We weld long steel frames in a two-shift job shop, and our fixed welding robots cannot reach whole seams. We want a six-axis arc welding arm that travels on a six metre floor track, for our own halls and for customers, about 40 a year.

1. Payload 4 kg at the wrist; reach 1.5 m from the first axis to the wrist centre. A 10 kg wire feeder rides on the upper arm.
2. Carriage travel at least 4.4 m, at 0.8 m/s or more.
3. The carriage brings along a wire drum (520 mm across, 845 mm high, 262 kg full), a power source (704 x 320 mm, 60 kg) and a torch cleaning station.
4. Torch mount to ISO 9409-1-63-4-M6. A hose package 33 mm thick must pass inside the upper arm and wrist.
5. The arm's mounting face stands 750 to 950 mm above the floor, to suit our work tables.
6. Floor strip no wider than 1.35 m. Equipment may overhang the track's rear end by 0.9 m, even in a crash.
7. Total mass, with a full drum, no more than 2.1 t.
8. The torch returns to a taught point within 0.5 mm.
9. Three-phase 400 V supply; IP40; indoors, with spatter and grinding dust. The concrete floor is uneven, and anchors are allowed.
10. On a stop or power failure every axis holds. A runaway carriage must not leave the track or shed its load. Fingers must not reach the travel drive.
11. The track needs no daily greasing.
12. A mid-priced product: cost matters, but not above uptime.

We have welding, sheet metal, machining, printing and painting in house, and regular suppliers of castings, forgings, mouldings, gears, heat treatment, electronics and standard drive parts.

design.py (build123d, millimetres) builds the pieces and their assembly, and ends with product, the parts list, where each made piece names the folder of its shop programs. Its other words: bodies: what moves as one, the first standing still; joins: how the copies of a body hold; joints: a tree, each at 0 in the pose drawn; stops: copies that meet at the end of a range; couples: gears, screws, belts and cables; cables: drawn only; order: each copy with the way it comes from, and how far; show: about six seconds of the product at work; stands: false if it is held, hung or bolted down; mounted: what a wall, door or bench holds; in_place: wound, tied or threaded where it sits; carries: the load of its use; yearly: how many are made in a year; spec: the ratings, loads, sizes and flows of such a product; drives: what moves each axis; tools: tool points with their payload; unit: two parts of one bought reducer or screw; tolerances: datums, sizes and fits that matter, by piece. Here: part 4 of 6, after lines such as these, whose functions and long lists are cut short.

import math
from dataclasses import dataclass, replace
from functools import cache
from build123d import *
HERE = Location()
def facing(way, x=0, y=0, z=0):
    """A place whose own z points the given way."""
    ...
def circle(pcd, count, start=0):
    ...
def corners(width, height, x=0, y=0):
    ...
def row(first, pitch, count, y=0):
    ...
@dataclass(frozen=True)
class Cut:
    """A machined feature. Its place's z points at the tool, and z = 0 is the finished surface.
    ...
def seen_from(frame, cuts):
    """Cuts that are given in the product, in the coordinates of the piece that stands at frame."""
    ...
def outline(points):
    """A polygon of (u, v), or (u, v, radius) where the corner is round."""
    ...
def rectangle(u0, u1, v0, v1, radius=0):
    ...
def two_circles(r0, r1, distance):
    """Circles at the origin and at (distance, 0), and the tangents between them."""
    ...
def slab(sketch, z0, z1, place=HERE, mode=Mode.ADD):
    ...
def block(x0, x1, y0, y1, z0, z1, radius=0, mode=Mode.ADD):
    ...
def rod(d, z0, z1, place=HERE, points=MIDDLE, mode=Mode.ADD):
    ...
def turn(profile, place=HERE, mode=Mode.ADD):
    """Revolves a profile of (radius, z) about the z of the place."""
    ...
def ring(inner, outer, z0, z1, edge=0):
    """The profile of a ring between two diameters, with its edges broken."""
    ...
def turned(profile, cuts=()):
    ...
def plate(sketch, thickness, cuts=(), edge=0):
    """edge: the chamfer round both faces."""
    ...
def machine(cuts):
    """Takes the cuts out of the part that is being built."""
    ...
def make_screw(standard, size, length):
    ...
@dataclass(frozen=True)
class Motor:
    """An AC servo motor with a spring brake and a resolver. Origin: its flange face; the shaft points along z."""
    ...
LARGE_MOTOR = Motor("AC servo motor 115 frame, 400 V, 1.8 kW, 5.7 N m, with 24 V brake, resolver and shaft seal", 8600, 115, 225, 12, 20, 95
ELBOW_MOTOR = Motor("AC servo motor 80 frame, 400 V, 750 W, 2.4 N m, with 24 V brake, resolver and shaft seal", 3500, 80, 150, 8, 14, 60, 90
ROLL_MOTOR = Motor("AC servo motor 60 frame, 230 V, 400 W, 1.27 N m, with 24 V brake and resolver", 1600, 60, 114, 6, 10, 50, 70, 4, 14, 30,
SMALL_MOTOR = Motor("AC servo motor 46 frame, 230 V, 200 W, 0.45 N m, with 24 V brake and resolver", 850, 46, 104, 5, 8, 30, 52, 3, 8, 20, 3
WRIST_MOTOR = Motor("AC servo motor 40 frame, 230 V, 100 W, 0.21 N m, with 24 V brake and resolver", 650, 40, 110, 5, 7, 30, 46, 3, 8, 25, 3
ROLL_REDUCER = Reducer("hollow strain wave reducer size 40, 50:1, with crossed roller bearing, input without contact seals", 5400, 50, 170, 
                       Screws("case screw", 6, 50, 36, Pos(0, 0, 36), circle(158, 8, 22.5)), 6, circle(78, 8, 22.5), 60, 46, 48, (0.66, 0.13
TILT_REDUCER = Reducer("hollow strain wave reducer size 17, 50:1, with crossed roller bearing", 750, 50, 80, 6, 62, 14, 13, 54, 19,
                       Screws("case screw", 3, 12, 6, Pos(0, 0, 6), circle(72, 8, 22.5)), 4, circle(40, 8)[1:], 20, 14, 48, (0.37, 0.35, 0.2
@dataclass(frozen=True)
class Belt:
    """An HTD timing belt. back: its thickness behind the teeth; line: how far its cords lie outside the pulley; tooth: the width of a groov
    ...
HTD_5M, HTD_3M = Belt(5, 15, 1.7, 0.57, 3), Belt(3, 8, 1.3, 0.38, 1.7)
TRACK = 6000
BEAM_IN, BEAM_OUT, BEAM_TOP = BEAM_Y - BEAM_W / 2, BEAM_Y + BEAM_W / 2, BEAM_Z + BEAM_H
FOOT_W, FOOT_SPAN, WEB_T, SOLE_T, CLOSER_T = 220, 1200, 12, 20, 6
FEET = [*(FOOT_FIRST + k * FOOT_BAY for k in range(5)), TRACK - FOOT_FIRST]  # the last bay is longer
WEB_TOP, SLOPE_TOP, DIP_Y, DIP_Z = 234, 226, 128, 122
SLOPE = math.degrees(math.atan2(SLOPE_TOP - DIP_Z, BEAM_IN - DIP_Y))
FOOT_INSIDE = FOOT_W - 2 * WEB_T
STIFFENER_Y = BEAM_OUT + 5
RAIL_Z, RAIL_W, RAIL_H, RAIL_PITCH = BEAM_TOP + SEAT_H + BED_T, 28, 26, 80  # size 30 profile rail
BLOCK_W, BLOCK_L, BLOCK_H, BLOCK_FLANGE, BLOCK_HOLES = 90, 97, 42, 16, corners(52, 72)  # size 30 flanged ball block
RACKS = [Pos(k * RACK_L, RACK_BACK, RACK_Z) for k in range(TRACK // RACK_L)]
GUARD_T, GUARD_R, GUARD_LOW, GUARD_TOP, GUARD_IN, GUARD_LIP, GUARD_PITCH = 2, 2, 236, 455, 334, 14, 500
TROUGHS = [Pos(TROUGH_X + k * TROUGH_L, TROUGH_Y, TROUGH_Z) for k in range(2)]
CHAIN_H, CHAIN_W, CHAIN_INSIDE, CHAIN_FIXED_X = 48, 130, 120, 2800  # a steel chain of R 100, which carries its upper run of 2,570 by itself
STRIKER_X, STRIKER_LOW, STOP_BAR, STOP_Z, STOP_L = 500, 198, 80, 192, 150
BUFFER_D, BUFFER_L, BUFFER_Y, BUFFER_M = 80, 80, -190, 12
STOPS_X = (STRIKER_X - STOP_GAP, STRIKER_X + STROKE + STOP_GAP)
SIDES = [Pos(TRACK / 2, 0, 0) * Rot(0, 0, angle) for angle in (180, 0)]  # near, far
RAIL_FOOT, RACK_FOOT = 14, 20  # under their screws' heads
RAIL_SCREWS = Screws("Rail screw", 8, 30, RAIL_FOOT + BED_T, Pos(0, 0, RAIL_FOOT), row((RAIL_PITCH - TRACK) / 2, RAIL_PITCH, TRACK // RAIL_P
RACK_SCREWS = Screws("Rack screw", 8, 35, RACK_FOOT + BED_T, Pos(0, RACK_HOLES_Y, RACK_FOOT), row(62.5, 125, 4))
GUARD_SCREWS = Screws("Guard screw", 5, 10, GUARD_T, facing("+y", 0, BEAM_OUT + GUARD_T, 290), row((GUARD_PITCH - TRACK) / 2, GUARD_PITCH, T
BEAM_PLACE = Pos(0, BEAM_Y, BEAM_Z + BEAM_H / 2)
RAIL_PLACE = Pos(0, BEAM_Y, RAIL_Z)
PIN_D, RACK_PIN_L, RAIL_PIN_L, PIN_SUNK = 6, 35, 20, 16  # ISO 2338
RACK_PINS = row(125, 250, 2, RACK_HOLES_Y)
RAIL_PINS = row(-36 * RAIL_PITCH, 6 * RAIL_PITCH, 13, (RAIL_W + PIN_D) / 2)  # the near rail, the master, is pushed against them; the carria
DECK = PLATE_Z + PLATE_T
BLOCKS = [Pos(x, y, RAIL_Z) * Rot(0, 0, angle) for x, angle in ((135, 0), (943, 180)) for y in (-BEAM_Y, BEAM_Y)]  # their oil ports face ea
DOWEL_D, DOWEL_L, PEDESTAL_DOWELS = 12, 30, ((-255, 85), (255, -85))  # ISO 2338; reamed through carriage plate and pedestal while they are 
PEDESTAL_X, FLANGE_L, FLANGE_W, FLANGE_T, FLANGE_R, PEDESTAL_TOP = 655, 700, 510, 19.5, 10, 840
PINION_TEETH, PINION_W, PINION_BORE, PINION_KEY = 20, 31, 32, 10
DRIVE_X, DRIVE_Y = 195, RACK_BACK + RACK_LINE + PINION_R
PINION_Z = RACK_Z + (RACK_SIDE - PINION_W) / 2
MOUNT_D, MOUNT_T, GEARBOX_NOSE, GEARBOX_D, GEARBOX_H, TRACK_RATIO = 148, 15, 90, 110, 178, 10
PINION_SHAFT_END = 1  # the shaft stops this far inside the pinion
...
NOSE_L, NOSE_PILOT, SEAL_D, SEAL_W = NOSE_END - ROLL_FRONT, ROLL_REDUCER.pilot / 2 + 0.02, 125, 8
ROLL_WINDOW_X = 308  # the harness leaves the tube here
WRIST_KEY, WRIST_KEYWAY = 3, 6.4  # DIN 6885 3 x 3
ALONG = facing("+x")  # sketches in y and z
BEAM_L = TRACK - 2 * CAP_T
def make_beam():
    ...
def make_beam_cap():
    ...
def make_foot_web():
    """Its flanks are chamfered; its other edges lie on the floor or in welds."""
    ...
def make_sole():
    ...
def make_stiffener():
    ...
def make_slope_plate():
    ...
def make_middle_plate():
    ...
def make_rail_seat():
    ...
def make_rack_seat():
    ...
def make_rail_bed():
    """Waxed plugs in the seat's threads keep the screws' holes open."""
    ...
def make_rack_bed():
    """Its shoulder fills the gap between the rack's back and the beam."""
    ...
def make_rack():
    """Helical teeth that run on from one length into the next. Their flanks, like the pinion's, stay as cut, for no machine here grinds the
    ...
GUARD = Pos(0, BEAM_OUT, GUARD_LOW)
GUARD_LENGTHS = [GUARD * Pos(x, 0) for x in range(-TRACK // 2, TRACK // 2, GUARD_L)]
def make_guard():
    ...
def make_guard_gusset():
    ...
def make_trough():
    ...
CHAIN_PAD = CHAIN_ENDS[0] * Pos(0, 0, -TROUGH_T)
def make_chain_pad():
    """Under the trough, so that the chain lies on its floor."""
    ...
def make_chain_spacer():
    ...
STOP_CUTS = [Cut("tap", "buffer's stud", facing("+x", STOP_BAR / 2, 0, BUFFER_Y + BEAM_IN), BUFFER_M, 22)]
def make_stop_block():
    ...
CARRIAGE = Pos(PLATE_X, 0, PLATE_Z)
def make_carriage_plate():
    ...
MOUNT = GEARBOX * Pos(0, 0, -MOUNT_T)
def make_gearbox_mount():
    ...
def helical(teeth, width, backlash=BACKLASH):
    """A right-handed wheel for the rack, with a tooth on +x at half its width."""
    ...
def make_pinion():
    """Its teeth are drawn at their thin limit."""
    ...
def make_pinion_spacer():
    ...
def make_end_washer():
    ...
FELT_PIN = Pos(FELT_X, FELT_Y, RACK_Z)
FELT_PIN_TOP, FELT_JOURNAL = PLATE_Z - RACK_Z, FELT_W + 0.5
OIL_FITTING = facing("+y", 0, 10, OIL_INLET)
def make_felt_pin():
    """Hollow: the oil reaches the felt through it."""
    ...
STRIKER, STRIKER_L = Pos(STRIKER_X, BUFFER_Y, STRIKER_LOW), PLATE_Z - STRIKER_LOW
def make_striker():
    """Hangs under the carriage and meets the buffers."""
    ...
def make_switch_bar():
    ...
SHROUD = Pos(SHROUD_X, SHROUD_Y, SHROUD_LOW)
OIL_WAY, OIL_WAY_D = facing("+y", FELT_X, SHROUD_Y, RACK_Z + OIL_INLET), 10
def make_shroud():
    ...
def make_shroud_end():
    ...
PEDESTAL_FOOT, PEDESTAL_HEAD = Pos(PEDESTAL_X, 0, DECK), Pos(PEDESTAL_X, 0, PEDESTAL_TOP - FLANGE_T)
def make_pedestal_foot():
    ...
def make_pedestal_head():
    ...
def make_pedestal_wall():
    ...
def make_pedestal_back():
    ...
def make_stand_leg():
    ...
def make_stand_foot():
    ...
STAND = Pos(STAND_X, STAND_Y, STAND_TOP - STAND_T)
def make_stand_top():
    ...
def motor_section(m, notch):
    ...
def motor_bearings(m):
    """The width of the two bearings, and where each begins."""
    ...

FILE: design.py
def shaft_seal(m):
    """The outer diameter of the lip seal in the pilot (20 x 30 x 5, 15 x 21 x 3), and from and to which z it reaches."""
    floor, mouth = 1, round(0.05 * m.frame)
    return m.journal + 2 * (mouth - floor), floor, mouth


def make_motor_housing(m):
    h, seam, (width, _) = m.frame / 2, m.back(0.62), motor_bearings(m)
    pilot = round(0.05 * m.frame)
    with BuildPart() as part:
        slab(outline([(x, y, 0.11 * m.frame) for x, y in ((h, h), (-h, h), (-h, -h), (h, -h))]), -m.flange, 0)
        slab(motor_section(m, m.notch), seam, -m.flange)
        turn([(0, 0), (m.pilot / 2, 0), (m.pilot / 2, pilot - 0.5), (m.pilot / 2 - 0.5, pilot), (0, pilot)])
        lip, seat = m.journal / 2 + 0.3, m.bearing_d / 2
        turn([(0, pilot), (lip, pilot), (lip, 0), (seat - 1.5, 0), (seat - 1.5, -1), (seat, -1), (seat, -1 - width), (m.bore / 2, -1 - width), (m.bore / 2, seam + width + 1),
              (seat, seam + width + 1), (seat, seam + 1), (seat - 1.5, seam + 1), (seat - 1.5, seam), (0, seam)], mode=Mode.SUBTRACT)
        if m.frame > 60:
            turn(ring(m.pilot - 3, m.pilot, 0.5, 2.9), mode=Mode.SUBTRACT)  # groove of the O-ring
            rod(*shaft_seal(m), mode=Mode.SUBTRACT)
        machine(m.screws("motor", HERE, 0).holes())
    return part.part


def motor_box(m):
    """The connector box: half its width, its two ends, and the y of its plugs."""
    large = m is LARGE_MOTOR
    return round((0.25 if m is ELBOW_MOTOR else 0.33) * m.frame), m.back(0.68), m.back(0.99 if large else 0.95), m.frame / 2 + m.box / 2


def make_motor_cover(m):
    half, front, rear, _ = motor_box(m)
    with BuildPart() as part:
        slab(motor_section(m, m.notch), -m.length, m.back(0.62))
        chamfer(part.faces().filter_by(Plane.XY).edges(), 0.8)
        if m is LARGE_MOTOR:
            with BuildSketch() as seam:  # of the end cap
                Rectangle(m.frame + 2, m.frame + 2)
                Rectangle(m.frame - 3, m.frame - 3, mode=Mode.SUBTRACT)
            slab(seam.sketch, m.back(0.89), m.back(0.88), mode=Mode.SUBTRACT)
            turn([(0, 0), (15, 0), (15, half + 16, 2), (0, half + 16)], facing("-x", 0, m.frame / 2 + 16, front - 20))  # capped second entry
            rod(8, -m.length, 2 - m.length, points=corners(96, 58), mode=Mode.SUBTRACT)  # sunk screws of the end cap
            rod(6, m.frame / 2 - 2, m.frame / 2, facing("-y", z=m.back(0.85)), row(-24, 48, 2), Mode.SUBTRACT)
        slab(rectangle(-half, half, m.frame / 2 - 3, m.frame / 2 + m.box, 0.15 * m.box), rear, front)
        turn([(0, m.back(0.62)), (m.bore / 2, m.back(0.62)), (m.bore / 2, m.back(0.84)), (0.3 * m.frame, m.back(0.84)), (0.3 * m.frame, m.back(0.97)), (0, m.back(0.97))], mode=Mode.SUBTRACT)
    return part.part


def motor_plugs(m, rearward=False):
    """Where the power and the resolver lead leave their plugs."""
    half, front, rear, y = motor_box(m)
    return [(side * half / 2, y, rear - m.box if rearward else front + m.box) for side in (-1, 1)]


def make_motor_plugs(m):
    half, d = motor_box(m)[0], 0.75 * min(m.box, motor_box(m)[0])
    with BuildPart() as part:
        block(1 - half, half - 1, 1 - m.box / 2, m.box / 2 - 1, 0, 0.2 * m.box, 1)
        if m.frame > 60:
            rod(d, 0, m.box, points=((-half / 2, 0), (half / 2, 0)))
        else:  # flat plugs, with two rows of contacts
            for x in (-half, 0):
                block(x + 0.3, x + half - 0.3, 1 - m.box / 2, m.box / 2 - 1, 0, m.box, 1)
    return part.part


def plugs_place(m, rearward=False):
    _, front, rear, y = motor_box(m)
    return facing("-z", 0, y, rear) if rearward else Pos(0, y, front)


def motor_stack(m):
    """From and to which z the laminations reach, and the rotor's diameter."""
    width, (front, rear) = motor_bearings(m)
    turns = round(0.06 * m.length)
    return rear + width + 1 + turns, front - 1 - turns, round(0.56 * m.bore)


def make_motor_stator(m):
    z0, z1, rotor = motor_stack(m)
    turns, a, b = round(0.06 * m.length), rotor / 2 + 0.5, m.bore / 2
    edge = min(turns / 3, (b - a) / 2 - 1.9)
    return turned([(a, z0), (a + 1.5, z0), (a + 1.5, z0 - turns, edge), (b - 2, z0 - turns, edge), (b - 2, z0), (b, z0),
                   (b, z1), (b - 2, z1), (b - 2, z1 + turns, edge), (a + 1.5, z1 + turns, edge), (a + 1.5, z1), (a, z1)])


def make_motor_rotor(m):
    z0, z1, rotor = motor_stack(m)
    with BuildPart() as part:
        turn(ring(m.journal + 3, rotor, z0, z1))
        with PolarLocations(rotor / 2, 8):  # gaps between the magnets
            Box(0.1 * rotor, 0.04 * rotor, 2 * m.length, mode=Mode.SUBTRACT)
    return part.part


def make_motor_shaft(m):
    width, (front, rear) = motor_bearings(m)
    r, j, nose = m.shaft / 2, m.journal / 2, round(0.05 * m.frame)
    with BuildPart() as part:
        turn([(0, m.shaft_length), (r - 0.5, m.shaft_length), (r, m.shaft_length - 0.5), (r, nose), (j, nose), (j, front), (j + 1.5, front), (j + 1.5, rear + width), (j, rear + width),
              (j, m.back(0.7)), (r - 1, m.back(0.7)), (r - 1, m.back(0.95)), (0, m.back(0.95))])
        block(0, r + 0.4 * m.key, -m.key / 2, m.key / 2, m.shaft_length / 2, m.shaft_length - 1)  # its key
        if m.frame > 60:
            machine(m.centre_screw().threads())
    return part.part


def make_motor_bearing(m):
    width, a, b = motor_bearings(m)[0], m.journal / 2, m.bearing_d / 2
    c, d = a + 0.25 * (b - a), b - 0.25 * (b - a)
    return turned([(a, 0), (c, 0), (c, 0.4), (d, 0.4), (d, 0), (b, 0), (b, width), (d, width), (d, width - 0.4), (c, width - 0.4), (c, width), (a, width)])


def make_motor_brake(m):
    """The coil, its armature and the end plate, with the gap in which the disc runs."""
    a, b, lip = m.journal / 2 + 3, m.bore / 2, m.bore / 2 - 2
    return turned([(a, m.back(0.63)), (b, m.back(0.63)), (b, m.back(0.84)), (a, m.back(0.84)), (a, m.back(0.685) - 0.1), (lip, m.back(0.685) - 0.1), (lip, m.back(0.655) + 0.1), (a, m.back(0.655) + 0.1)])


def make_motor_brake_disc(m):
    a, hub = m.journal / 2, m.journal / 2 + 2.5
    return turned([(a, m.back(0.635)), (hub, m.back(0.635)), (hub, m.back(0.655)), (m.bore / 2 - 3, m.back(0.655)), (m.bore / 2 - 3, m.back(0.685)), (hub, m.back(0.685)), (hub, m.back(0.7)), (a, m.back(0.7))])


def make_resolver_stator(m):
    return turned(ring(round(0.36 * m.frame) + 0.6, 0.6 * m.frame, m.back(0.95), m.back(0.86)))


def make_resolver_rotor(m):
    return turned(ring(m.shaft - 2, round(0.36 * m.frame), m.back(0.945), m.back(0.865)))


def make_motor_o_ring(m):
    """1.9 thick, in a groove 1.5 deep."""
    with BuildPart() as part:
        with Locations((0, 0, 1.7)):
            Torus(m.pilot / 2 - 0.55, 0.95)
    return part.part


def make_motor_shaft_seal(m):
    """Keeps the reducer's grease out of the motor and its brake. As it is free: the lip 0.6 under the shaft, the rubber shell 0.3 over the seat."""
    d, z0, z1 = shaft_seal(m)
    a, b, t = m.journal / 2 - 0.3, d / 2 + 0.15, (z1 - z0) / 4
    return turned([(b, z1), (b, z0), (a + t, z0), (a, z1 - 1.5 * t), (a, z1 - t), (a + t, z1 - 0.8 * t), (a + 2 * t, z0 + t), (b - t, z0 + t), (b - t, z1)])


# ---------------------------------------------------------------- bought: reducers, inside
def reducer_bearings(r):
    """The inner diameter and the width of the main bearings, and where each begins."""
    width = round(0.08 * r.output_d)
    return r.output_d - round(0.11 * r.output_d), width, (2 - r.back, r.front - width - 5)


WAVE_COVER, WAVE_PLAY = 4, 0.05  # a strain wave reducer's rear cover; its input shaft runs between that and the output flange


def input_bearings(r):
    """Where each begins: one in a boss on the rear cover, one in the output flange."""
    return -r.back - r.input_bearing[1], reducer_bearings(r)[2][1] - 2


def make_input_bearing(r):
    return turned(ring(r.input_d, r.input_bearing[0], 0, r.input_bearing[1], 0.3))


def make_reducer_case(r):
    bore, front = r.output_d / 2 + 1, min(r.pilot / 2, r.flange_d / 2 - 9)
    with BuildPart() as part:
        turn([(bore, -r.back), (r.pilot / 2 - 0.6, -r.back), (r.pilot / 2, 0.6 - r.back), (r.pilot / 2, 0), (r.flange_d / 2 - 0.6, 0), (r.flange_d / 2, 0.6), (r.flange_d / 2, r.flange - 0.6),
              (r.flange_d / 2 - 0.6, r.flange), (front, r.flange), (front, r.front - 0.6), (front - 0.6, r.front), (bore, r.front)])
        if "strain wave" in r.title:
            turn(ring(r.input_d + 2 * WAVE_PLAY, 2 * bore + 2, -r.back, WAVE_COVER - r.back))
        if r.input_bearing:
            turn(ring(r.input_bearing[0], r.input_bearing[0] + 10, input_bearings(r)[0], -r.back))
        machine(r.case_screws.holes())
    return part.part


def make_reducer_bearing(r):
    inner, width, _ = reducer_bearings(r)
    return turned(ring(inner, r.output_d + 2, 0, width, 0.4))


def make_reducer_seal(r):
    a = r.output_d / 2
    return turned([(a - 0.2, r.front - 1.5), (a + 0.4, r.front - 4), (a + 1, r.front - 4), (a + 1, r.front), (a + 0.2, r.front)])  # the lip as it is free


def cycloid_posts(r):
    return 0.17 * r.output_d, circle(0.6 * r.output_d, 3, 60), circle(0.6 * r.output_d, 3)


def cycloid_discs(r):
    """Their thickness, and where each begins."""
    _, width, (rear, front) = reducer_bearings(r)
    room = front - rear - width - 6
    return room / 2 - 0.5, (rear + width + 1, rear + width + 1 + room / 2)


def make_cycloid_carrier(r):
    """Two flanges, the posts between them and the three crankshafts."""
    inner, width, (rear, front) = reducer_bearings(r)
    post, posts, cranks = cycloid_posts(r)
    hole, out = r.input_d / 2 + 1, r.output_d / 2
    with BuildPart() as part:
        turn([(hole, -r.back), (out, -r.back), (out, rear), (inner / 2, rear), (inner / 2, rear + width), (hole, rear + width)])
        turn([(hole, front - 5), (out, front - 5), (out, front), (inner / 2, front), (inner / 2, front + width), (out, front + width), (out, r.output - 0.6), (out - 0.6, r.output), (hole, r.output)])
        rod(post, rear, front, points=posts)
        rod(0.8 * post, rear, front, points=cranks)
        machine([*r.output_cuts(), Cut("ream", "dowel", Pos(0, 0, r.output), SHOULDER_DOWEL[0], SHOULDER_DOWEL[2], r.dowel_points)])
    return part.part


def make_cycloid_disc(r):
    """Its lobes are left plain."""
    post, posts, cranks = cycloid_posts(r)
    with BuildPart() as part:
        turn(ring(r.input_d + 4, r.output_d + 1, 0, cycloid_discs(r)[0]))
        rod(post + 4, 0, 30, points=posts, mode=Mode.SUBTRACT)
        rod(0.8 * post, 0, 30, points=cranks, mode=Mode.SUBTRACT)
    return part.part


def keyed_bore(m, z0, z1):
    """The bore that takes a motor's shaft and key."""
    rod(m.shaft + 0.02, z0, z1, mode=Mode.SUBTRACT)
    block(0, m.shaft / 2 + 0.4 * m.key + 0.2, -m.key / 2, m.key / 2, z0, z1, mode=Mode.SUBTRACT)


def hub_thread(screw, motor):
    """The thread of a hub's set screw, in the motor's coordinates."""
    over = round(screw.length / 3)
    return seen_from(motor, [Cut("tap", "set screw", screw.place * Pos(0, 0, over), screw.size, over + screw.length + 0.6, through=True)])


def hub_access(screw, case, reach):
    return seen_from(case, [Cut("drill", "way to the set screw", screw.place * Pos(0, 0, reach), screw.size + 1, reach, through=True)])


def make_input_gear(r, m, gap):
    with BuildPart() as part:
        turn([(0, -r.input_back), (r.input_d / 2, -r.input_back), (r.input_d / 2, r.output - 8), (r.input_d / 2 - 1, r.output - 7), (0, r.output - 7)])
        keyed_bore(m, -r.input_back, m.shaft_length - gap)
        machine(m.centre_screw(place=Pos(0, 0, -gap)).holes(gap))
    return part.part

def make_flexspline(r):
    """The output flange, with the thin cup whose rim runs in the case's teeth."""
    inner, width, (_, front) = reducer_bearings(r)
    hole, out, cup, rim = r.input_d / 2 + WAVE_PLAY, r.output_d / 2, r.output_d / 2 + 0.6, WAVE_COVER + 1 - r.back
    with BuildPart() as part:
        turn([(cup - 1.2, rim), (cup, rim), (cup, front - 1), (out, front - 1), (out, front), (inner / 2, front), (inner / 2, front + width), (out, front + width),
              (out, r.output - 0.5), (out - 0.5, r.output), (hole, r.output), (hole, front - 2), (cup - 1.2, front - 2)])
        if r.input_bearing:
            rod(r.input_bearing[0], front - 2, front - 2 + r.input_bearing[1], mode=Mode.SUBTRACT)
        machine(r.output_cuts())
    return part.part


def make_wave_generator(r):
    """On its hollow shaft; the cam is drawn round."""
    a, b, cam, end = r.input_bore / 2, r.input_d / 2, r.output_d / 2 - 0.9, r.output - 8
    rear, front, shoulder = WAVE_COVER + WAVE_PLAY - r.back, reducer_bearings(r)[2][1] - 2 - WAVE_PLAY, b + 3
    return turned([(a, -r.input_back), (b - 0.5, -r.input_back), (b, 0.5 - r.input_back), (b, rear), (shoulder, rear), (shoulder, rear + 1), (cam, rear + 1), (cam, -2), (shoulder, -2),
                   (shoulder, front), (b, front), (b, end), (a, end)])


GEARBOX_END = PINION_Z + PINION_W + SPACER_L - DECK - MOUNT_T  # the output shaft's shoulder
GEARBOX_CUTS = seen_from(GEARBOX, GEARBOX_SCREWS.threads() + TRACK_MOTOR_SCREWS.threads())
KEY_Z, KEY_L = PINION_Z + 3, 25


def make_gearbox_case():
    r, nose, h = GEARBOX_D / 2, GEARBOX_NOSE / 2, LARGE_MOTOR.frame / 2
    with BuildPart() as part:
        turn([(0, GEARBOX_END + 5), (nose - 1, GEARBOX_END + 5), (nose, GEARBOX_END + 6), (nose, 0), (r + 1, 0), (r + 1, 14), (r, 15), (r, 112), (r + 2, 116), (r + 2, 124), (0, 124)])
        loft([Pos(0, 0, 120) * rectangle(5 - h, h - 5, 5 - h, h - 5, 40), Pos(0, 0, 150) * rectangle(-h, h, -h, h, 13)])
        block(-h, h, -h, h, 150, GEARBOX_H, 13)
        pilot = LARGE_MOTOR.pilot / 2 + 0.02
        turn([(0, GEARBOX_END), (20.1, GEARBOX_END), (20.1, -70), (30.1, -70), (30.1, 24), (47, 24), (47, 96), (16.1, 96), (16.1, 124), (30, 124), (30, GEARBOX_H - 8),
              (pilot, GEARBOX_H - 8), (pilot, GEARBOX_H), (0, GEARBOX_H)], mode=Mode.SUBTRACT)
        machine(GEARBOX_CUTS + hub_access(HUB_SCREWS[0], GEARBOX, 40))
    return part.part


def make_gearbox_output():
    """The shaft, the carrier and its three planets."""
    end, r = PINION_Z + PINION_SHAFT_END - DECK - MOUNT_T, PINION_BORE / 2
    key = KEY_Z - DECK - MOUNT_T
    with BuildPart() as part:
        turn([(0, end), (r - 1, end), (r, end + 1), (r, GEARBOX_END), (20, GEARBOX_END), (20, -69.9), (30, -69.9), (30, 24.1), (44, 24.1), (44, 56), (0, 56)])
        rod(14, 56, 60, points=circle(52, 3))
        rod(41, 58, 90, points=circle(52, 3))
        block(r - 5, r + 1, -PINION_KEY / 2, PINION_KEY / 2, key, key + KEY_L, mode=Mode.SUBTRACT)
        machine(SHAFT_THREAD)
    return part.part


def make_gearbox_sun():
    """In the motor's coordinates."""
    with BuildPart() as part:
        turn([(0, 10), (22, 10), (22, 40), (16, 40), (16, 84), (5, 84), (5, GEARBOX_H - 58), (0, GEARBOX_H - 58)])
        keyed_bore(LARGE_MOTOR, 10, LARGE_MOTOR.shaft_length + 1)
        machine(hub_thread(HUB_SCREWS[0], TRACK_MOTOR))
    return part.part


BEVEL_CUTS = seen_from(BEVEL, BEVEL_SCREWS.threads() + MOTOR_SCREWS[4].threads(through=8))
BEVEL_SHAFT = 8


def make_bevel_case():
    h, flange, inlet = BEVEL_SIDE / 2, SMALL_MOTOR.frame / 2, facing("-x")
    with BuildPart() as part:
        block(-h, h, -h, h, -h, h, 2)
        rod(26, h - 1, BEVEL_IN - 7, inlet)
        slab(rectangle(-flange, flange, -flange, flange, 4), BEVEL_IN - 8, BEVEL_IN, inlet)
        turn([(0, 4), (8.1, 4), (8.1, BEVEL_IN - 3), (SMALL_MOTOR.pilot / 2 + 0.02, BEVEL_IN - 3), (SMALL_MOTOR.pilot / 2 + 0.02, BEVEL_IN), (0, BEVEL_IN)], inlet, Mode.SUBTRACT)
        turn([(0, -13), (4.05, -13), (4.05, -10), (10.5, -10), (10.5, 11), (4.05, 11), (4.05, h), (0, h)], mode=Mode.SUBTRACT)
        machine(BEVEL_CUTS + hub_access(HUB_SCREWS[1], BEVEL, 10))
    return part.part


def make_bevel_input():
    """In the motor's coordinates."""
    with BuildPart() as part:
        turn([(0, 5), (8, 5), (8, BEVEL_IN - 9.5), (5, BEVEL_IN - 6), (0, BEVEL_IN - 6)])
        keyed_bore(SMALL_MOTOR, 5, SMALL_MOTOR.shaft_length + 1)
        machine(hub_thread(HUB_SCREWS[1], MOTOR_5))
    return part.part


def make_bevel_output():
    r, end = BEVEL_SHAFT / 2, TILT_BELT_Y + HTD_3M.width + 2 - BEVEL_Y
    with BuildPart() as part:
        turn([(0, -12.9), (r, -12.9), (r, 5.5), (5.5, 5.5), (9, 8.6), (9, 10.9), (r, 10.9), (r, end - 0.5), (r - 0.5, end), (0, end)])
        block(0, r + 0.4 * SMALL_MOTOR.key, -SMALL_MOTOR.key / 2, SMALL_MOTOR.key / 2, end - HTD_3M.width - 1, end - 1)  # its key
    return part.part


PLANET_FLANGE, PLANET_STAGES = 8, 28  # the thickness of its two flanges, and the room of its bearings and two stages
PLANET_CUTS = seen_from(PLANET, PLANET_SCREWS.threads(through=PLANET_FLANGE) + MOTOR_SCREWS[5].threads(through=PLANET_FLANGE))


def make_planet_case():
    h, nose, pilot = PLANET_SIDE / 2, PLANET_PILOT / 2 - 0.01, WRIST_MOTOR.pilot / 2 + 0.02
    with BuildPart() as part:
        turn([(0, -PLANET_L), (h - 1, -PLANET_L), (h - 1, 0), (nose, 0), (nose, 4.5), (nose - 0.5, 5), (0, 5)])
        for z in (-PLANET_L, -PLANET_FLANGE):
            block(-h, h, -h, h, z, z + PLANET_FLANGE, 2)
        turn([(0, -PLANET_L), (pilot, -PLANET_L), (pilot, 2.5 - PLANET_L), (10.5, 2.5 - PLANET_L), (10.5, -PLANET_STAGES - 2), (16.5, -PLANET_STAGES - 2), (16.5, -2), (6.05, -2), (6.05, 5), (0, 5)], mode=Mode.SUBTRACT)
        machine(PLANET_CUTS + hub_access(HUB_SCREWS[2], PLANET, 14))
    return part.part


def make_planet_sun():
    """In the motor's coordinates."""
    hub = WRIST_MOTOR.shaft_length + 2
    with BuildPart() as part:
        turn([(0, 4), (8, 4), (8, hub), (2, hub), (2, hub + 10), (0, hub + 10)])
        keyed_bore(WRIST_MOTOR, 4, WRIST_MOTOR.shaft_length + 0.5)
        machine(hub_thread(HUB_SCREWS[2], MOTOR_6))
    return part.part


def make_planet_output():
    """The shaft, with both carriers and their planets drawn as one."""
    shoulder, r, rear = WRIST_GEAR_X - PLANET_X, PLANET_SHAFT / 2 + 0.01, -PLANET_STAGES - 1.9
    with BuildPart() as part:
        turn([(0, rear + 10), (2.5, rear + 10), (2.5, rear), (16, rear), (16, -2.1), (6, -2.1), (6, shoulder), (r, shoulder), (r, shoulder + WRIST_GEAR_W - 0.5), (r - 0.5, shoulder + WRIST_GEAR_W), (0, shoulder + WRIST_GEAR_W)])
        block(0, WRIST_KEYWAY - 0.2, -WRIST_KEY / 2, WRIST_KEY / 2, shoulder, shoulder + WRIST_GEAR_W - 1)
    return part.part


# ---------------------------------------------------------------- bought: belts, bearings, seals, guides
@dataclass(frozen=True)
class Pulley:
    """With M4 set screws. The small one of a pair is flanged, and keyed like its motor's shaft; the belt slides on to the large one from the side."""

    belt: Belt
    teeth: int
    bore: int
    place: Location
    motor: Motor = None
    hub: bool = False

    @property
    def keyed(self):
        return self.motor is not None

    def seats(self):
        """Where the set screws' tips bear on the shaft."""
        z = -PULLEY_HUB[1] / 2 if self.hub else self.belt.width / 2 + 1
        return [Rot(0, 0, angle) * facing("+x", self.bore / 2, 0, z) for angle in ((180,) if self.keyed else (90, 180))]

    def cuts(self):
        wall = (PULLEY_HUB[0] / 2 if self.hub else self.belt.radius(self.teeth)) - self.bore / 2
        return [Cut("tap", "set screw", seat * Pos(0, 0, wall), 4, wall + 0.6, through=True) for seat in self.seats()]

    def screws(self):
        return [self.place * seat * Pos(0, 0, 4) * make_screw("ISO4026", 4, 4) for seat in self.seats()]


def make_pulley(pulley):
    belt = pulley.belt
    r, width = belt.radius(pulley.teeth), belt.width + 2
    with BuildPart() as part:
        rod(2 * r, 0, width)
        with PolarLocations(r - belt.pitch / 10, pulley.teeth):
            Cylinder(belt.tooth / 2, 3 * width, mode=Mode.SUBTRACT)
        if pulley.hub:
            rod(PULLEY_HUB[0], 1 - PULLEY_HUB[1], 0)
        if pulley.keyed:
            for z in (0, width - 0.8):
                rod(2 * r + 4, z, z + 0.8)
            keyed_bore(pulley.motor, -PULLEY_HUB[1], width)
        else:
            rod(pulley.bore + 0.02, 0, width, mode=Mode.SUBTRACT)
        machine(pulley.cuts())
    return part.part


def make_belt(belt, pulleys, centres):
    """Its teeth are left off."""
    a, b = map(belt.radius, pulleys)
    with BuildPart() as part:
        slab(two_circles(a + belt.back, b + belt.back, centres), 1, 1 + belt.width)
        slab(two_circles(a, b, centres), 1, 1 + belt.width, mode=Mode.SUBTRACT)
    return part.part


def make_wrist_bearing(outer):
    (bore, outside, width), race = WRIST_BEARING, sum(WRIST_BEARING[:2]) / 4
    gap = 0.04 if outer else -0.04
    vee = [(race - 1 + gap, 0), (race - 1 + gap, 2), (race + 1 + gap, width / 2), (race - 1 + gap, width - 2), (race - 1 + gap, width)]
    edge = outside / 2 if outer else bore / 2
    return turned(vee + [(edge, width), (edge, 0)])


def make_flange_seal():
    """As it is free: the lip 0.6 under the flange, the rubber shell 0.3 over the seat."""
    a, b, w = FLANGE_D / 2 - 0.3, FLANGE_SEAL_D / 2 + 0.15, GEAR_COVER_T
    return turned([(b, 0), (b, w), (a + 1, w), (a, 1.5), (a, 1), (a + 1.2, 0.7), (a + 2, w - 1.2), (b - 1.2, w - 1.2), (b - 1.2, 0)])


def make_roll_seal():
    """As it is free: the lip 0.8 under the shaft, the rubber shell 0.3 over the seat."""
    a, b = ROLL_SEAL_D / 2 - 0.4, SEAL_D / 2 + 0.15
    return turned([(b, 0), (b, SEAL_W), (a + 2, SEAL_W), (a, 3), (a, 2), (a + 2, 1.5), (a + 3.5, SEAL_W - 1.5), (b - 1.5, SEAL_W - 1.5), (b - 1.5, 0)])


def rail_section(play=0):
    w, h = RAIL_W / 2 + play, RAIL_H + play
    half = [(w, 0), (w, 7), (w - 4, 11), (w - 4, 15), (w, 19), (w, h - 3), (w - 3, h)]
    return outline(half + [(-y, z) for y, z in half[::-1]])


def make_rail():
    with BuildPart() as part:
        slab(rail_section(), -TRACK / 2, TRACK / 2, ALONG)
        machine([replace(cut, d=14) if cut.kind == "sink" else cut for cut in RAIL_SCREWS.holes(RAIL_H - RAIL_FOOT)])
    return part.part


BLOCK_CUTS = [Cut("tap", "screws", Pos(0, 0, BLOCK_H), BLOCK_SCREWS.size, BLOCK_FLANGE, BLOCK_HOLES, through=True), Cut("tap", "oil port", BLOCK_PORT, 6, 8)]


def make_guide_block():
    with BuildPart() as part:
        block(-35, 35, -BLOCK_W / 2, BLOCK_W / 2, BLOCK_H - BLOCK_FLANGE, BLOCK_H)
        block(-35, 35, -29, 29, 6, BLOCK_H - BLOCK_FLANGE)
        block(-BLOCK_L / 2, BLOCK_L / 2, -28, 28, 6.5, BLOCK_H - 1, 3)  # end caps with their wipers
        slab(rail_section(0.04), -BLOCK_L / 2, BLOCK_L / 2, ALONG, Mode.SUBTRACT)
        machine(BLOCK_CUTS)
    return part.part


def make_felt_wheel():
    with BuildPart() as part:
        helical(FELT_TEETH, FELT_W, 0.2)
        rod(FELT_BORE, 0, FELT_W, mode=Mode.SUBTRACT)
    return part.part


def stud(size, length):
    return [(0, -length), (size / 2 - 0.5, -length), (size / 2, 0.5 - length), (size / 2, 0)]


def make_buffer(d, length):
    return turned(stud(BUFFER_M, 18) + [(d / 2, 0), (d / 2, length, d / 8), (0, length)])


def make_stop_pad():
    return plate(rectangle(-PAD_L / 2, PAD_L / 2, -PAD_W / 2, PAD_W / 2, 3), PAD_T, PAD_SCREWS.holes(PAD_T - PAD_SCREWS.grip))


def make_drain_fitting():
    with BuildPart() as part:
        with BuildSketch():
            RegularPolygon(7, 6, major_radius=False)
        extrude(amount=8)
        turn(stud(10, 8) + [(6.8, 0), (6.8, 20), (0, 20)])
        turn([(0, -8), (3, -8), (3, 6), (5.05, 6), (5.05, 20), (0, 20)], mode=Mode.SUBTRACT)
    return part.part


def make_oil_fitting():
    with BuildPart() as part:
        with BuildSketch(Plane.XY.offset(0.5)):
            RegularPolygon(5, 6, major_radius=False)
        extrude(amount=6)
        turn(stud(6, 6) + [(3, 6), (4.5, 6), (4.5, 16), (0, 16)])
        turn([(0, -6), (1.25, -6), (1.25, 4), (2.05, 4), (2.05, 16), (0, 16)], mode=Mode.SUBTRACT)
    return part.part


def make_oiler():
    return turned(stud(10, 10) + [(16, 0), (24, 6), (24, 70, 6), (6, 80), (4, 92), (0, 92)])


def make_distributor():
    length, width, height = DISTRIBUTOR_SIZE
    with BuildPart() as part:
        block(-length / 2, length / 2, -width / 2, width / 2, 0, height, 2)
        for port in (DISTRIBUTOR_INLET, *DISTRIBUTOR_OUTLETS):
            turn(ring(OIL_TUBE_D + 0.1, 9, 0, NOZZLE_L), port)
        machine(seen_from(DISTRIBUTOR, DISTRIBUTOR_SCREWS.holes()))
    return part.part


def make_tube_clip():
    with BuildPart() as part:
        block(-5, 5, -OIL_PITCH + 2, OIL_PITCH - 2, 0, TUBE_CLIP_SCREW.grip, 2)
        rod(OIL_TUBE_D + 0.1, -5, 5, facing("+x", z=OIL_DROP), ((-OIL_PITCH / 2, 0), (OIL_PITCH / 2, 0)), Mode.SUBTRACT)
        machine(TUBE_CLIP_SCREW.holes())
    return part.part


def make_grease_plug():
    with BuildPart() as part:
        turn(stud(10, 8) + [(7, 0), (7, 3), (0, 3)])
        with BuildSketch(Plane.XY.offset(3)):
            RegularPolygon(2.5, 6, major_radius=False)
        extrude(amount=-5, mode=Mode.SUBTRACT)
    return part.part


def make_dowel(d=DOWEL_D, length=DOWEL_L):
    """Tolerance m6: 0.01 tight in its reamed hole."""
    r, edge = (d + 0.01) / 2, d / 10
    return turned([(0, 0), (r - edge, 0), (r, edge), (r, length - edge), (r - edge, length), (0, length)])


def make_key():
    with BuildPart() as part:
        block(-5, 3, -PINION_KEY / 2, PINION_KEY / 2, 0, KEY_L)
    return part.part


def make_tube_plug():
    inside = TUBE / 2 - TUBE_WALL + 0.02
    with BuildPart() as part:
        block(-TUBE / 2, TUBE / 2, -TUBE / 2, TUBE / 2, 0, 3, TUBE_R)
        block(-inside, inside, -inside, inside, -14, 0, TUBE_R - TUBE_WALL)
        block(2 - inside, inside - 2, 2 - inside, inside - 2, -14, 0, 1, Mode.SUBTRACT)
    return part.part


# ---------------------------------------------------------------- bought: electrics
def make_switch():
    with BuildPart() as part:
        block(-SWITCH_SIDE / 2, SWITCH_SIDE / 2, -SWITCH_SIDE / 2, SWITCH_SIDE / 2, 0, SWITCH_T, 2)
        machine(SWITCH_SCREWS.holes(SWITCH_T - SWITCH_SCREWS.grip))
    return part.part


def make_earth_lug():
    with BuildPart() as part:
        slab(two_circles(6, 2.6, 14), 0, LUG_T)
        turn(ring(3.4, 5.2, 9, 18), facing("+x", z=2.8))
        rod(6.4, 0, LUG_T, mode=Mode.SUBTRACT)
    return part.part


def make_cable_clamp():
    """Two halves round a soft insert, drawn as one."""
    with BuildPart() as part:
        block(-15, 15, -CLAMP_W / 2, CLAMP_W / 2, 0, CLAMP_H, 4)
        rod(CLAMP_BORE, -15, 15, facing("+x", z=CLAMP_H / 2), mode=Mode.SUBTRACT)
        machine(CABLE_CLAMP_SCREWS.holes())
    return part.part


def make_clamp_bar():
    """Two bars round a soft insert, drawn as one."""
    (_, near), (_, far) = CLAMP_BAR_SCREWS.points
    with BuildPart() as part:
        block(-10, 10, far - 8, near + 8, 0, CLAMP_BAR_SCREWS.grip, 3)
        for y, d in LANES:
            rod(d, -10, 10, facing("+x", 0, -y, CLAMP_BAR_DROP), mode=Mode.SUBTRACT)
        machine(seen_from(CLAMP_BAR, CLAMP_BAR_SCREWS.holes()))
    return part.part


def make_grommet(hole, bore, length):
    """As it is free: its sleeve is 0.4 over the hole."""
    a, b = bore / 2, hole / 2 + 0.2
    return turned([(a, -length), (b - 0.5, -length), (b, 0.8 - length), (b, 0), (b + 3, 0), (b + 3, 2), (a + 1, 2), (a, 1)])


def make_conduit_holder():
    """Two halves round a soft insert, drawn as one."""
    a, b = HOLDER_BORE / 2, CONDUIT_D / 2
    with BuildPart() as part:
        block(-27, 27, -17, 17, 0, HOLDER_SCREWS.grip, 6)
        turn([(0, -6), (b - 0.7, -6), (b - 0.2, -5.5), (b - 0.2, 0), (b + 3.5, 0), (b + 3.5, HOLDER_H, 2), (0, HOLDER_H)])
        turn([(0, -6), (a, -6), (a, HOLDER_H - 14), (b + 0.2, HOLDER_H - 14), (b + 0.2, HOLDER_H), (0, HOLDER_H)], mode=Mode.SUBTRACT)
        machine(HOLDER_SCREWS.holes())
    return part.part


def make_turret_gland():
    """Two halves squeeze an insert that has a hole for each lead; drawn as one."""
    b = CONDUIT_D / 2
    with BuildPart() as part:
        block(-27, 27, -17, 17, 0, HOLDER_SCREWS.grip, 6)
        turn([(0, -6), (b - 0.7, -6), (b - 0.2, -5.5), (b - 0.2, 0), (b + 3.5, 0), (b + 3.5, 16, 2), (0, 16)])
        for x, y, d in GLAND_LEADS:
            rod(d, -6, 16, Pos(x, y), mode=Mode.SUBTRACT)
        machine(HOLDER_SCREWS.holes())
    return part.part


def make_lead_seal():
    """As it is free: 1 over its hole."""
    with BuildPart() as part:
        turn([(0, -ELBOW_WALL), (ROLL_CABLE_D / 2 - 0.5, -ELBOW_WALL), (ROLL_CABLE_D / 2 + 0.5, 2 - ELBOW_WALL), (ROLL_CABLE_D / 2 + 0.5, 0), (0, 0)])
        for v, d in ROLL_LEADS:
            rod(d, -ELBOW_WALL, 0, Pos(0, v), mode=Mode.SUBTRACT)
    return part.part


def make_chain_end():
    with BuildPart() as part:
        block(-30, 30, -CHAIN_W / 2, CHAIN_W / 2, 0, CHAIN_END_T, 4)
        block(-30, 6, -CHAIN_W / 2, CHAIN_W / 2, 0, CHAIN_H, 4)
        slab(rectangle(-CHAIN_INSIDE / 2, CHAIN_INSIDE / 2, CHAIN_END_T, CHAIN_H - CHAIN_END_T, 4), -30, 30, ALONG, Mode.SUBTRACT)
        machine(CHAIN_SCREWS.holes())
    return part.part


ROOF_GLANDS, WALL_GLANDS = (((-25, 16), 20), ((29, 16), 8)), (((14, 156), 9), ((-24, 156), 6), ((-66, 156), 6))  # where, and the cable's diameter
GLAND_H = 23
JUNCTION_CUTS = seen_from(JUNCTION, [*JUNCTION_LID_SCREWS.threads(), *JUNCTION_SCREWS.threads(), Cut("tap", "standoffs", BOARDS[1] * Pos(0, 0, -STANDOFF_H), 3, 6.5, BOARD_HOLES, through=True),
                                     *BATTERY_SCREWS.at(BATTERIES[1]).threads(through=9)])  # all end short of the outside


def gland(place, d):
    turn([(0, 0), (d / 2 + 7, 0), (d / 2 + 7, 5), (d / 2 + 5, 5), (d / 2 + 5, 18), (d / 2 + 2, GLAND_H), (0, GLAND_H)], place)
    rod(d, -JUNCTION_T, GLAND_H, place, mode=Mode.SUBTRACT)


def make_junction_box():
    x, y, t = JUNCTION_L / 2, JUNCTION_W / 2, JUNCTION_T
    with BuildPart() as part:
        slab(rectangle(-x, x, 0, JUNCTION_H, 7), -y, y, SIDE_VIEW)
        slab(rectangle(t - x, x - t, t, JUNCTION_H - t, 7 - t), -y, y - t, SIDE_VIEW, Mode.SUBTRACT)
        for boss, d, height in zip(JUNCTION_CUTS, (12, 16, 8, 10), (20, 20, 7, 11)):
            rod(d, -height, 0, boss.place, boss.points)
        for (u, v), d in FLOOR_GLANDS:
            gland(facing("-z", u, v), d)
        for (u, z), d in WALL_GLANDS:
            gland(facing("-y", u, -y, z), d)
        for (u, v), d in ROOF_GLANDS:
            gland(Pos(u, v, JUNCTION_H), d)
        machine(JUNCTION_CUTS + seen_from(JUNCTION, [Cut("drill", "brake release button", TRACK_BUTTON, BUTTON_D + 0.3, t, through=True)]))
    return part.part


def make_junction_lid():
    """Its gasket is left off."""
    return plate(rectangle(-JUNCTION_L / 2, JUNCTION_L / 2, -JUNCTION_H / 2, JUNCTION_H / 2, 7), JUNCTION_T, seen_from(JUNCTION_LID, JUNCTION_LID_SCREWS.holes()))


# The entries face down and up: the cores have 57 to spread in below them, and 131 above.
TERMINALS, TERMINAL_PITCH, TERMINAL_ENDS, TERMINAL_DEPTH = 28, 5.2, (60, 126), (8, 62)
TERMINAL_STRIP = JUNCTION * Pos(0, JUNCTION_T - JUNCTION_W / 2)


def make_terminal_strip():
    """Double-deck terminals on a 35 mm rail: 56 ways for 47 cores."""
    middle = sum(TERMINAL_ENDS) / 2
    with BuildPart() as part:
        block(-78, 78, 0, TERMINAL_DEPTH[0], middle - 17.5, middle + 17.5)
        for x, _ in row(-TERMINALS * TERMINAL_PITCH / 2, TERMINAL_PITCH, TERMINALS):
            block(x + 0.1, x + TERMINAL_PITCH - 0.1, *TERMINAL_DEPTH, *TERMINAL_ENDS)
    return part.part


def make_standoff():
    with BuildPart() as part:
        with BuildSketch():
            RegularPolygon(2.75, 6, major_radius=False)
        extrude(amount=STANDOFF_H)
        turn(stud(3, 5) + [(0, 0)])
        rod(3, STANDOFF_H - 7, STANDOFF_H, mode=Mode.SUBTRACT)
    return part.part


def make_battery():
    with BuildPart() as part:
        block(-8, 8, -42, 42, 0, 3, 3)
        block(-16, 16, -28, 28, 0, 18, 6)
        machine(BATTERY_SCREWS.holes())
    return part.part


def make_power_socket():
    (x, y), (u, v) = ((side / 2 for side in size) for size in (POWER_HOOD, POWER_CUTOUT))
    with BuildPart() as part:
        block(-x - 10, x + 10, -y, y, 0, POWER_SCREWS.grip, 3)
        block(-x, x, -y, y, 0, 28, 4)
        block(0.5 - u, u - 0.5, 0.5 - v, v - 0.5, -18, 40, 3)
        machine(seen_from(POWER_SOCKET, POWER_SCREWS.holes()))
    return part.part


def make_power_plug():
    (x, y), (u, v) = ((side / 2 for side in size) for size in (POWER_HOOD, POWER_CUTOUT))
    with BuildPart() as part:
        block(-x, x, -y, y, 28, 80, 4)
        rod(34, 80, 98)
        block(0.5 - u, u - 0.5, 0.5 - v, v - 0.5, 28, 40, 3, Mode.SUBTRACT)
    return part.part


def make_signal_socket():
    with BuildPart() as part:
        block(-17, 17, -17, 17, 0, SOCKET_SCREWS.grip, 3)
        rod(SIGNAL_D, -18, 20)
        machine(seen_from(SIGNAL_SOCKET, SOCKET_SCREWS.holes()))
    return part.part


def make_signal_plug():
    r = SIGNAL_D / 2
    return turned([(r, 8), (r + 2.5, 8), (r + 2.5, 26), (r - 1, 28), (r - 1, 44), (r / 2, 54), (0, 54), (0, 20), (r, 20)])


def make_upper_socket():
    with BuildPart() as part:
        block(-17, 17, -17, 17, 0, UPPER_SOCKET_SCREWS.grip, 3)
        rod(UPPER_SOCKET_D, -18, 18)
        machine(seen_from(UPPER_SOCKET, UPPER_SOCKET_SCREWS.holes()))
    return part.part


def make_upper_plug():
    r, (reach, _, height) = UPPER_SOCKET_D / 2, UPPER_OUTLET
    with BuildPart() as part:
        turn([(r, 7), (r + 3, 7), (r + 3, 22), (r, 24), (r, height + 11, 6), (0, height + 11), (0, 18), (r, 18)])
        turn([(0, 0), (10, 0), (10, reach - 12), (11, reach - 12), (11, reach, 2), (0, reach)], facing("+x", z=height))
    return part.part


def make_button():
    """Its cap lies 3 below a collar, so that only a finger's tip presses it."""
    return turned([(0, -22), (4.5, -22), (4.5, -8), (BUTTON_D / 2, -8), (BUTTON_D / 2, 0), (9, 0), (9, 9), (7.5, 9), (7.5, 3), (5, 3), (5, 6), (0, 6)])


def make_button_nut():
    with BuildPart() as part:
        with BuildSketch():
            RegularPolygon(7.5, 6, major_radius=False)
            Circle(BUTTON_D / 2, mode=Mode.SUBTRACT)
        extrude(amount=-3)
    return part.part


# ---------------------------------------------------------------- bought: welding equipment
def make_wire_drum():
    r = DRUM_D / 2
    with BuildPart() as part:
        turn([(0, 0), (r, 0), (r, DRUM_H), (r - 8, DRUM_H), (r - 8, DRUM_H - 10), (17, DRUM_H - 10), (17, DRUM_H), (0, DRUM_H)])
        turn([(0, 8), (150, 8), (150, 620), (r - 5, 620), (r - 5, DRUM_H - 15), (0, DRUM_H - 15)], mode=Mode.SUBTRACT)  # the room above and inside the coil
    return part.part


SOURCE = SHELF * Pos(0, 0, SHELF_T)
SOURCE_CUTS = seen_from(SOURCE, SOURCE_SCREWS.threads())


def make_power_source():
    x, y, deck = SOURCE_L / 2, SOURCE_W / 2, SOURCE_H
    with BuildPart() as part:
        block(-x, x, -y, y, 0, deck)
        for side, slope, width, rise in ((-1, 80, 140, 50), (1, 32, 56, 27)):  # end frames
            slab(outline([(side * x, deck - 1), (side * x, deck + 6), (side * (x - slope), deck + rise), (side * (x - width), deck + rise), (side * (x - width), deck - 1)]), -y, y, SIDE_VIEW)
        slab(outline([(100 - x, deck - 1), (x - 32, deck - 1), (x - 32, deck + 27), (x - 52, deck + 50), (100 - x, deck + 50)]), -30, 30, SIDE_VIEW)  # handle
        machine(SOURCE_CUTS)
    return part.part


CLEANER_FACE, CLEANER_H = 49, 304

def make_cleaner_body():
    with BuildPart() as part:
        block(-CLEANER_FACE, CLEANER_FACE, -78, 78, 6, CLEANER_H, 6)
        fillet(part.faces().sort_by(Axis.Z)[-1].edges(), 4)
        block(3 - CLEANER_FACE, CLEANER_FACE - 3, -75, 75, 6, CLEANER_H - 3, 3, Mode.SUBTRACT)
        slab(outline([(-CLEANER_FACE, -100, 4), (CLEANER_FACE, -100, 4), (CLEANER_FACE, 96, 4), (-CLEANER_FACE, 96, 4), (-CLEANER_FACE, 60), (-72, 60, 4), (-72, -60, 4), (-CLEANER_FACE, -60)]), 0, 6)
        with BuildSketch() as seam:  # of the lid
            Rectangle(2 * CLEANER_FACE + 2, 160)
            RectangleRounded(2 * CLEANER_FACE - 2, 154, 5, mode=Mode.SUBTRACT)
        slab(seam.sketch, CLEANER_H - 7, CLEANER_H - 5.5, mode=Mode.SUBTRACT)
        rod(7, 0, 6, points=row(-38, 76, 2, -90), mode=Mode.SUBTRACT)
        machine(seen_from(CLEANER, CLEANER_SCREWS.holes()))
    return part.part


def make_cleaner_slide():
    """The plate that carries the reamer's slide and the nozzle clamp."""
    with BuildPart() as part:
        block(0, 8, -72, 10, 62, 226)
        block(8, 62, -20, 38, 172, 228, 2)
        block(8, 68, -26, 32, 118, 172, 8)
        block(0, 44, -58, -34, 226, 296, 2)
        block(0, 16, -58, 50, 226, 296)
        block(0, 62, 22, 44, 220, 298, 2)
        block(0, 10, -94, -58, 262, 294, 2)
        rod(18, 294, 322, Pos(9, -70))
        rod(18, 0, 5, facing("+x", 0, -20, 28))
        block(0, 3, -24, -16, 30, 64)
        rod(16, 6, 22, facing("+y", 34, 0, 265))  # the clamp's piston rod
        rod(8, 66, 69, facing("+x"), corners(30, 26, 3, 145), Mode.SUBTRACT)  # sunk screw heads
        rod(6, 0, 8, facing("+x", 0, -44, 140), mode=Mode.SUBTRACT)
        rod(8, 3, 5, facing("+x", 0, -20, 28), mode=Mode.SUBTRACT)
    return part.part


def make_cleaner_jaw():
    with BuildPart() as part:
        slab(outline([(0, 0), (38, 0, 6), (38, 12), (28, 18), (0, 18)]), 224, 294)
    return part.part


def make_cleaner_cylinder():
    with BuildPart() as part:
        slab(rectangle(4, 60, 236, 294, 6), -104, -50, SIDE_VIEW)
        block(16, 60, 44, 50, 240, 290)
        for z in (250, 280):
            block(57, 60, 44, 104, z - 2, z + 2, mode=Mode.SUBTRACT)
        for x in (22, 42):  # grooves for its sensors
            block(x - 2, x + 2, 50, 104, 291, 294, mode=Mode.SUBTRACT)
    return part.part


def make_cleaner_motor():
    return turned(ring(0, 46, 58, 118))


def make_cleaner_elbow():
    with BuildPart() as part:
        rod(16, 38, 58)
        rod(12, 0, 32, facing("+y", 0, 0, 46))
    return part.part


def make_cleaner_tube():
    with BuildPart() as part:
        with BuildLine(Plane.XY.offset(46)) as hose:  # from the motor's elbow to the body's side
            FilletPolyline((0, 32), (0, 100), (-76, 100), (-76, 75), radius=12)
        with BuildSketch(Plane(hose.line @ 0, z_dir=hose.line % 0)):
            Circle(3)
        sweep()
    return part.part


# ---------------------------------------------------------------- the product
LARGE_MOTORS = (TRACK_MOTOR, MOTOR_1, MOTOR_2)
LARGE_REDUCERS = (REDUCER_1, REDUCER_2)
PINION = Pos(DRIVE_X, DRIVE_Y, PINION_Z) * Rot(0, 0, -90)
OUTPUT_SHAFT = GEARBOX * Rot(0, 0, -90)
ROLL_BELT = FORE * facing("+x", ROLL_BELT_X) * Rot(0, 0, -90)
TILT_BELT = WRIST * facing("+y", y=TILT_BELT_Y) * Rot(0, 0, 180)
PULLEYS = {"Roll pulley": Pulley(HTD_5M, ROLL_PULLEYS[0], ROLL_REDUCER.input_d, ROLL_BELT),
           "Roll motor pulley": Pulley(HTD_5M, ROLL_PULLEYS[1], ROLL_MOTOR.shaft, MOTOR_4 * Pos(0, 0, ROLL_MOTOR_X - ROLL_BELT_X - HTD_5M.width - 2), ROLL_MOTOR, hub=True),
           "Tilt pulley": Pulley(HTD_3M, TILT_PULLEYS[0], TILT_REDUCER.input_d, TILT_BELT),
           "Bevel pulley": Pulley(HTD_3M, TILT_PULLEYS[1], BEVEL_SHAFT, BEVEL * Pos(0, 0, TILT_BELT_Y - BEVEL_Y) * Rot(0, 0, 90), SMALL_MOTOR)}
PLANET_OUTPUT = PLANET * Rot(0, 0, 180 / WRIST_TEETH[1])
WRIST_BEARING_PLACE = AXIS_6 * Pos(0, 0, WRIST_BEARING_X)
CLEANER_FRONT = CLEANER * Pos(CLEANER_FACE, 0, 0)
REAMER = CLEANER_FRONT * Pos(38, 3)
CROSS_TUBES = [Pos(x, y, DECK + TUBE / 2) * Rot(0, 0, 90) for x in CROSS_X for y in (BEARERS_Y[0] - TUBE / 2 - CROSS_L, BEARERS_Y[0] + TUBE / 2)]
FOOT_SIDES = [Pos(x, 0, 0) * Rot(0, 0, angle) for x in FEET for angle in (180, 0)]
STOP_BLOCKS = [facing("+y", x, -BEAM_IN, STOP_Z + STOP_BAR / 2) * Rot(0, 0, angle) for x, angle in zip(STOPS_X, (0, 180))]
BUFFERS = [stop * STOP_CUTS[0].place for stop in STOP_BLOCKS]
OIL_FITTINGS = [FELT_PIN * OIL_FITTING, *(place * BLOCK_PORT for place in BLOCKS)]
BUTTON_PLACES = [*(PORT * Pos(x, y, PORT_T) for x, y in BUTTONS), TRACK_BUTTON]
GROMMETS = {  # the hole, the grommet's bore and length, and where it sits
    "Shroud grommet": ((OIL_WAY_D, 5, SHROUD_T + 2), [OIL_WAY]),
    "Arm grommet": ((EARTH_WAY_D, 4, ARM_COVER_T), [EARTH_WAY]),
    "Forearm grommet": ((LEAD_WAY_D, 13, 19), [FORE * facing("+y", ROLL_WINDOW_X, ROLL_TUBE_R), FORE * facing("-x", TUBE_END, *FORE_CABLE)]),
}


def placed(piece, places):
    return [place * piece for place in places]


def grommets(name):
    sizes, places = GROMMETS[name]
    return placed(make_grommet(*sizes), places)


def fitted(pulley):
    return pulley.place * make_pulley(pulley)


def both_bearings(m, places):
    return placed(make_motor_bearing(m), [place * Pos(0, 0, z) for place in places for z in motor_bearings(m)[1]])


def main_bearings(r, places, first=0):
    return placed(make_reducer_bearing(r), [place * Pos(0, 0, z) for place in places for z in reducer_bearings(r)[2][first:]])


def both_discs(r, places):
    return placed(make_cycloid_disc(r), [place * Pos(0, 0, z) for place in places for z in cycloid_discs(r)[1]])


if __name__ == "__main__":
    assembly = Compound(children=[
        *placed(make_foot_web(), [facing("+x", x + u) for x in FEET for u in (-FOOT_W / 2, FOOT_INSIDE / 2)]),  # Foot web
        *placed(make_sole(), [side * Pos(0, FOOT_SPAN / 2) * Rot(0, 0, 180) for side in FOOT_SIDES]),  # Sole
        *placed(make_stiffener(), [side * facing("-y", y=STIFFENER_Y) for side in FOOT_SIDES]),  # Stiffener
        *placed(make_slope_plate(), [side * Pos(0, DIP_Y, DIP_Z) * Rot(SLOPE, 0, 0) for side in FOOT_SIDES]),  # Slope plate
        *placed(make_middle_plate(), [Pos(x, 0, DIP_Z) for x in FEET]),  # Middle plate
        *placed(make_beam(), [side * BEAM_PLACE for side in SIDES]),  # Beam
        *placed(make_beam_cap(), [side * BEAM_PLACE * facing("+x", x) for side in SIDES for x in (-TRACK / 2, BEAM_L / 2)]),  # Beam cap
        *placed(make_rail_seat(), [side * RAIL_PLACE for side in SIDES]),  # Rail seat
        RACKS[0] * make_rack_seat(),  # Rack seat-1
        *placed(make_stop_block(), STOP_BLOCKS),  # Stop block
        *placed(make_trough(), TROUGHS),  # Trough
        CHAIN_PAD * make_chain_pad(),  # Chain pad-1
        *placed(make_rail_bed(), [side * RAIL_PLACE for side in SIDES]),  # Rail bed
        RACKS[0] * make_rack_bed(),  # Rack bed-1
        *placed(make_rail(), [side * RAIL_PLACE for side in SIDES]),  # Rail
        *[screw for side in SIDES for screw in RAIL_SCREWS.at(side * RAIL_PLACE).copies()],  # Rail screw
        *placed(make_rack(), RACKS),  # Rack
        *[screw for rack in RACKS for screw in RACK_SCREWS.at(rack).copies()],  # Rack screw
        *placed(make_dowel(PIN_D, RAIL_PIN_L), [SIDES[0] * RAIL_PLACE * Pos(x, y, -PIN_SUNK) for x, y in RAIL_PINS]),  # Rail pin
        *placed(make_dowel(PIN_D, RACK_PIN_L), [rack * Pos(x, y, -PIN_SUNK) for rack in RACKS for x, y in RACK_PINS]),  # Rack pin
        *placed(make_buffer(BUFFER_D, BUFFER_L), BUFFERS),  # Track buffer
        *placed(make_guard(), [side * length for side in SIDES for length in GUARD_LENGTHS]),  # Guard
        *placed(make_guard_gusset(), [side * GUARD * facing("+x", x) for side in SIDES for x in (-TRACK / 2 - GUARD_T, TRACK / 2)]),  # Guard gusset
        *[screw for side in SIDES for screw in GUARD_SCREWS.at(side).copies()],  # Guard screw
        *placed(make_chain_end(), CHAIN_ENDS),  # Chain end
        *CHAIN_SCREWS.at(CHAIN_ENDS[0]).copies(),  # Chain screw
        CHAIN_SPACER * make_chain_spacer(),  # Chain spacer-1
        *CHAIN_SPACER_SCREWS.copies(),  # Chain spacer screw

        *placed(make_guide_block(), BLOCKS),  # Guide block
        CARRIAGE * make_carriage_plate(),  # Carriage plate-1
        *BLOCK_SCREWS.copies(),  # Block screw
        STRIKER * make_striker(),  # Striker-1
        *STRIKER_SCREWS.copies(),  # Striker screw
        SWITCH_BAR * make_switch_bar(),  # Switch bar-1
        *SWITCH_BAR_SCREWS.copies(),  # Switch bar screw
        *placed(make_switch(), SWITCHES),  # Overtravel switch
        *[screw for switch in SWITCHES for screw in SWITCH_SCREWS.at(switch).copies()],  # Switch screw
        PEDESTAL_FOOT * make_pedestal_foot(),  # Pedestal foot-1
        PEDESTAL_FOOT * Pos(0, 0, FLANGE_T) * make_pedestal_wall(),  # Pedestal wall-1
        PEDESTAL_FOOT * Pos(0, 0, FLANGE_T) * make_pedestal_back(),  # Pedestal back-1
        PEDESTAL_HEAD * make_pedestal_head(),  # Pedestal head-1
        *PEDESTAL_SCREWS.copies(),  # Pedestal screw
        *placed(make_dowel(), [PEDESTAL_FOOT * Pos(x, y, -18) for x, y in PEDESTAL_DOWELS]),  # Pedestal dowel
        MOUNT * make_gearbox_mount(),  # Gearbox mount-1
        *MOUNT_SCREWS.copies(),  # Mount screw
        GEARBOX * make_gearbox_case(),  # Track gearbox case-1
        OUTPUT_SHAFT * make_gearbox_output(),  # Track gearbox output-1
        TRACK_MOTOR * make_gearbox_sun(),  # Track gearbox sun-1
        *GEARBOX_SCREWS.copies(),  # Gearbox screw
        *TRACK_MOTOR_SCREWS.copies(),  # Track motor screw
        PINION * Pos(0, 0, PINION_W) * make_pinion_spacer(),  # Pinion spacer-1
        PINION * Pos(PINION_BORE / 2, 0, KEY_Z - PINION_Z) * make_key(),  # Pinion key-1
        PINION * make_pinion(),  # Pinion-1
        PINION * Pos(0, 0, -WASHER_T) * make_end_washer(),  # End washer-1
        *PINION_SCREW.copies(),  # Pinion screw
        FELT_PIN * make_felt_pin(),  # Felt pin-1
        FELT_PIN * Pos(0, 0, (FELT_JOURNAL - FELT_W) / 2) * Rot(0, 0, -90) * make_felt_wheel(),  # Felt wheel-1
        FELT_SCREW.place * turned(ring(6.4, 18, -FELT_SCREW.grip, 0)),  # Felt washer-1
        *FELT_SCREW.copies(),  # Felt screw
        OILER * make_oiler(),  # Oiler-1
        *placed(make_oil_fitting(), OIL_FITTINGS),  # Oil fitting
        DISTRIBUTOR * make_distributor(),  # Oil distributor-1
        *DISTRIBUTOR_SCREWS.copies(),  # Distributor screw
        *placed(make_tube_clip(), TUBE_CLIPS),  # Tube clip
        *[screw for clip in TUBE_CLIPS for screw in TUBE_CLIP_SCREW.at(clip).copies()],  # Tube clip screw
        SHROUD * make_shroud(),  # Shroud-1
        *placed(make_shroud_end(), [SHROUD * facing("+x", x) for x in (-SHROUD_T, SHROUD_L)]),  # Shroud end
        *SHROUD_SCREWS.copies(),  # Shroud screw
        *placed(make_stand_foot(), STAND_FEET),  # Stand foot
        *placed(make_stand_leg(), [Pos(x, y, DECK + STAND_T) * Rot(0, -90, 0) for x, y in LEGS]),  # Stand leg
        STAND * make_stand_top(),  # Stand top-1
        *STAND_SCREWS.copies(),  # Stand screw
        CLEANER * make_cleaner_body(),  # Cleaner body-1
        CLEANER_FRONT * make_cleaner_slide(),  # Cleaner slide-1
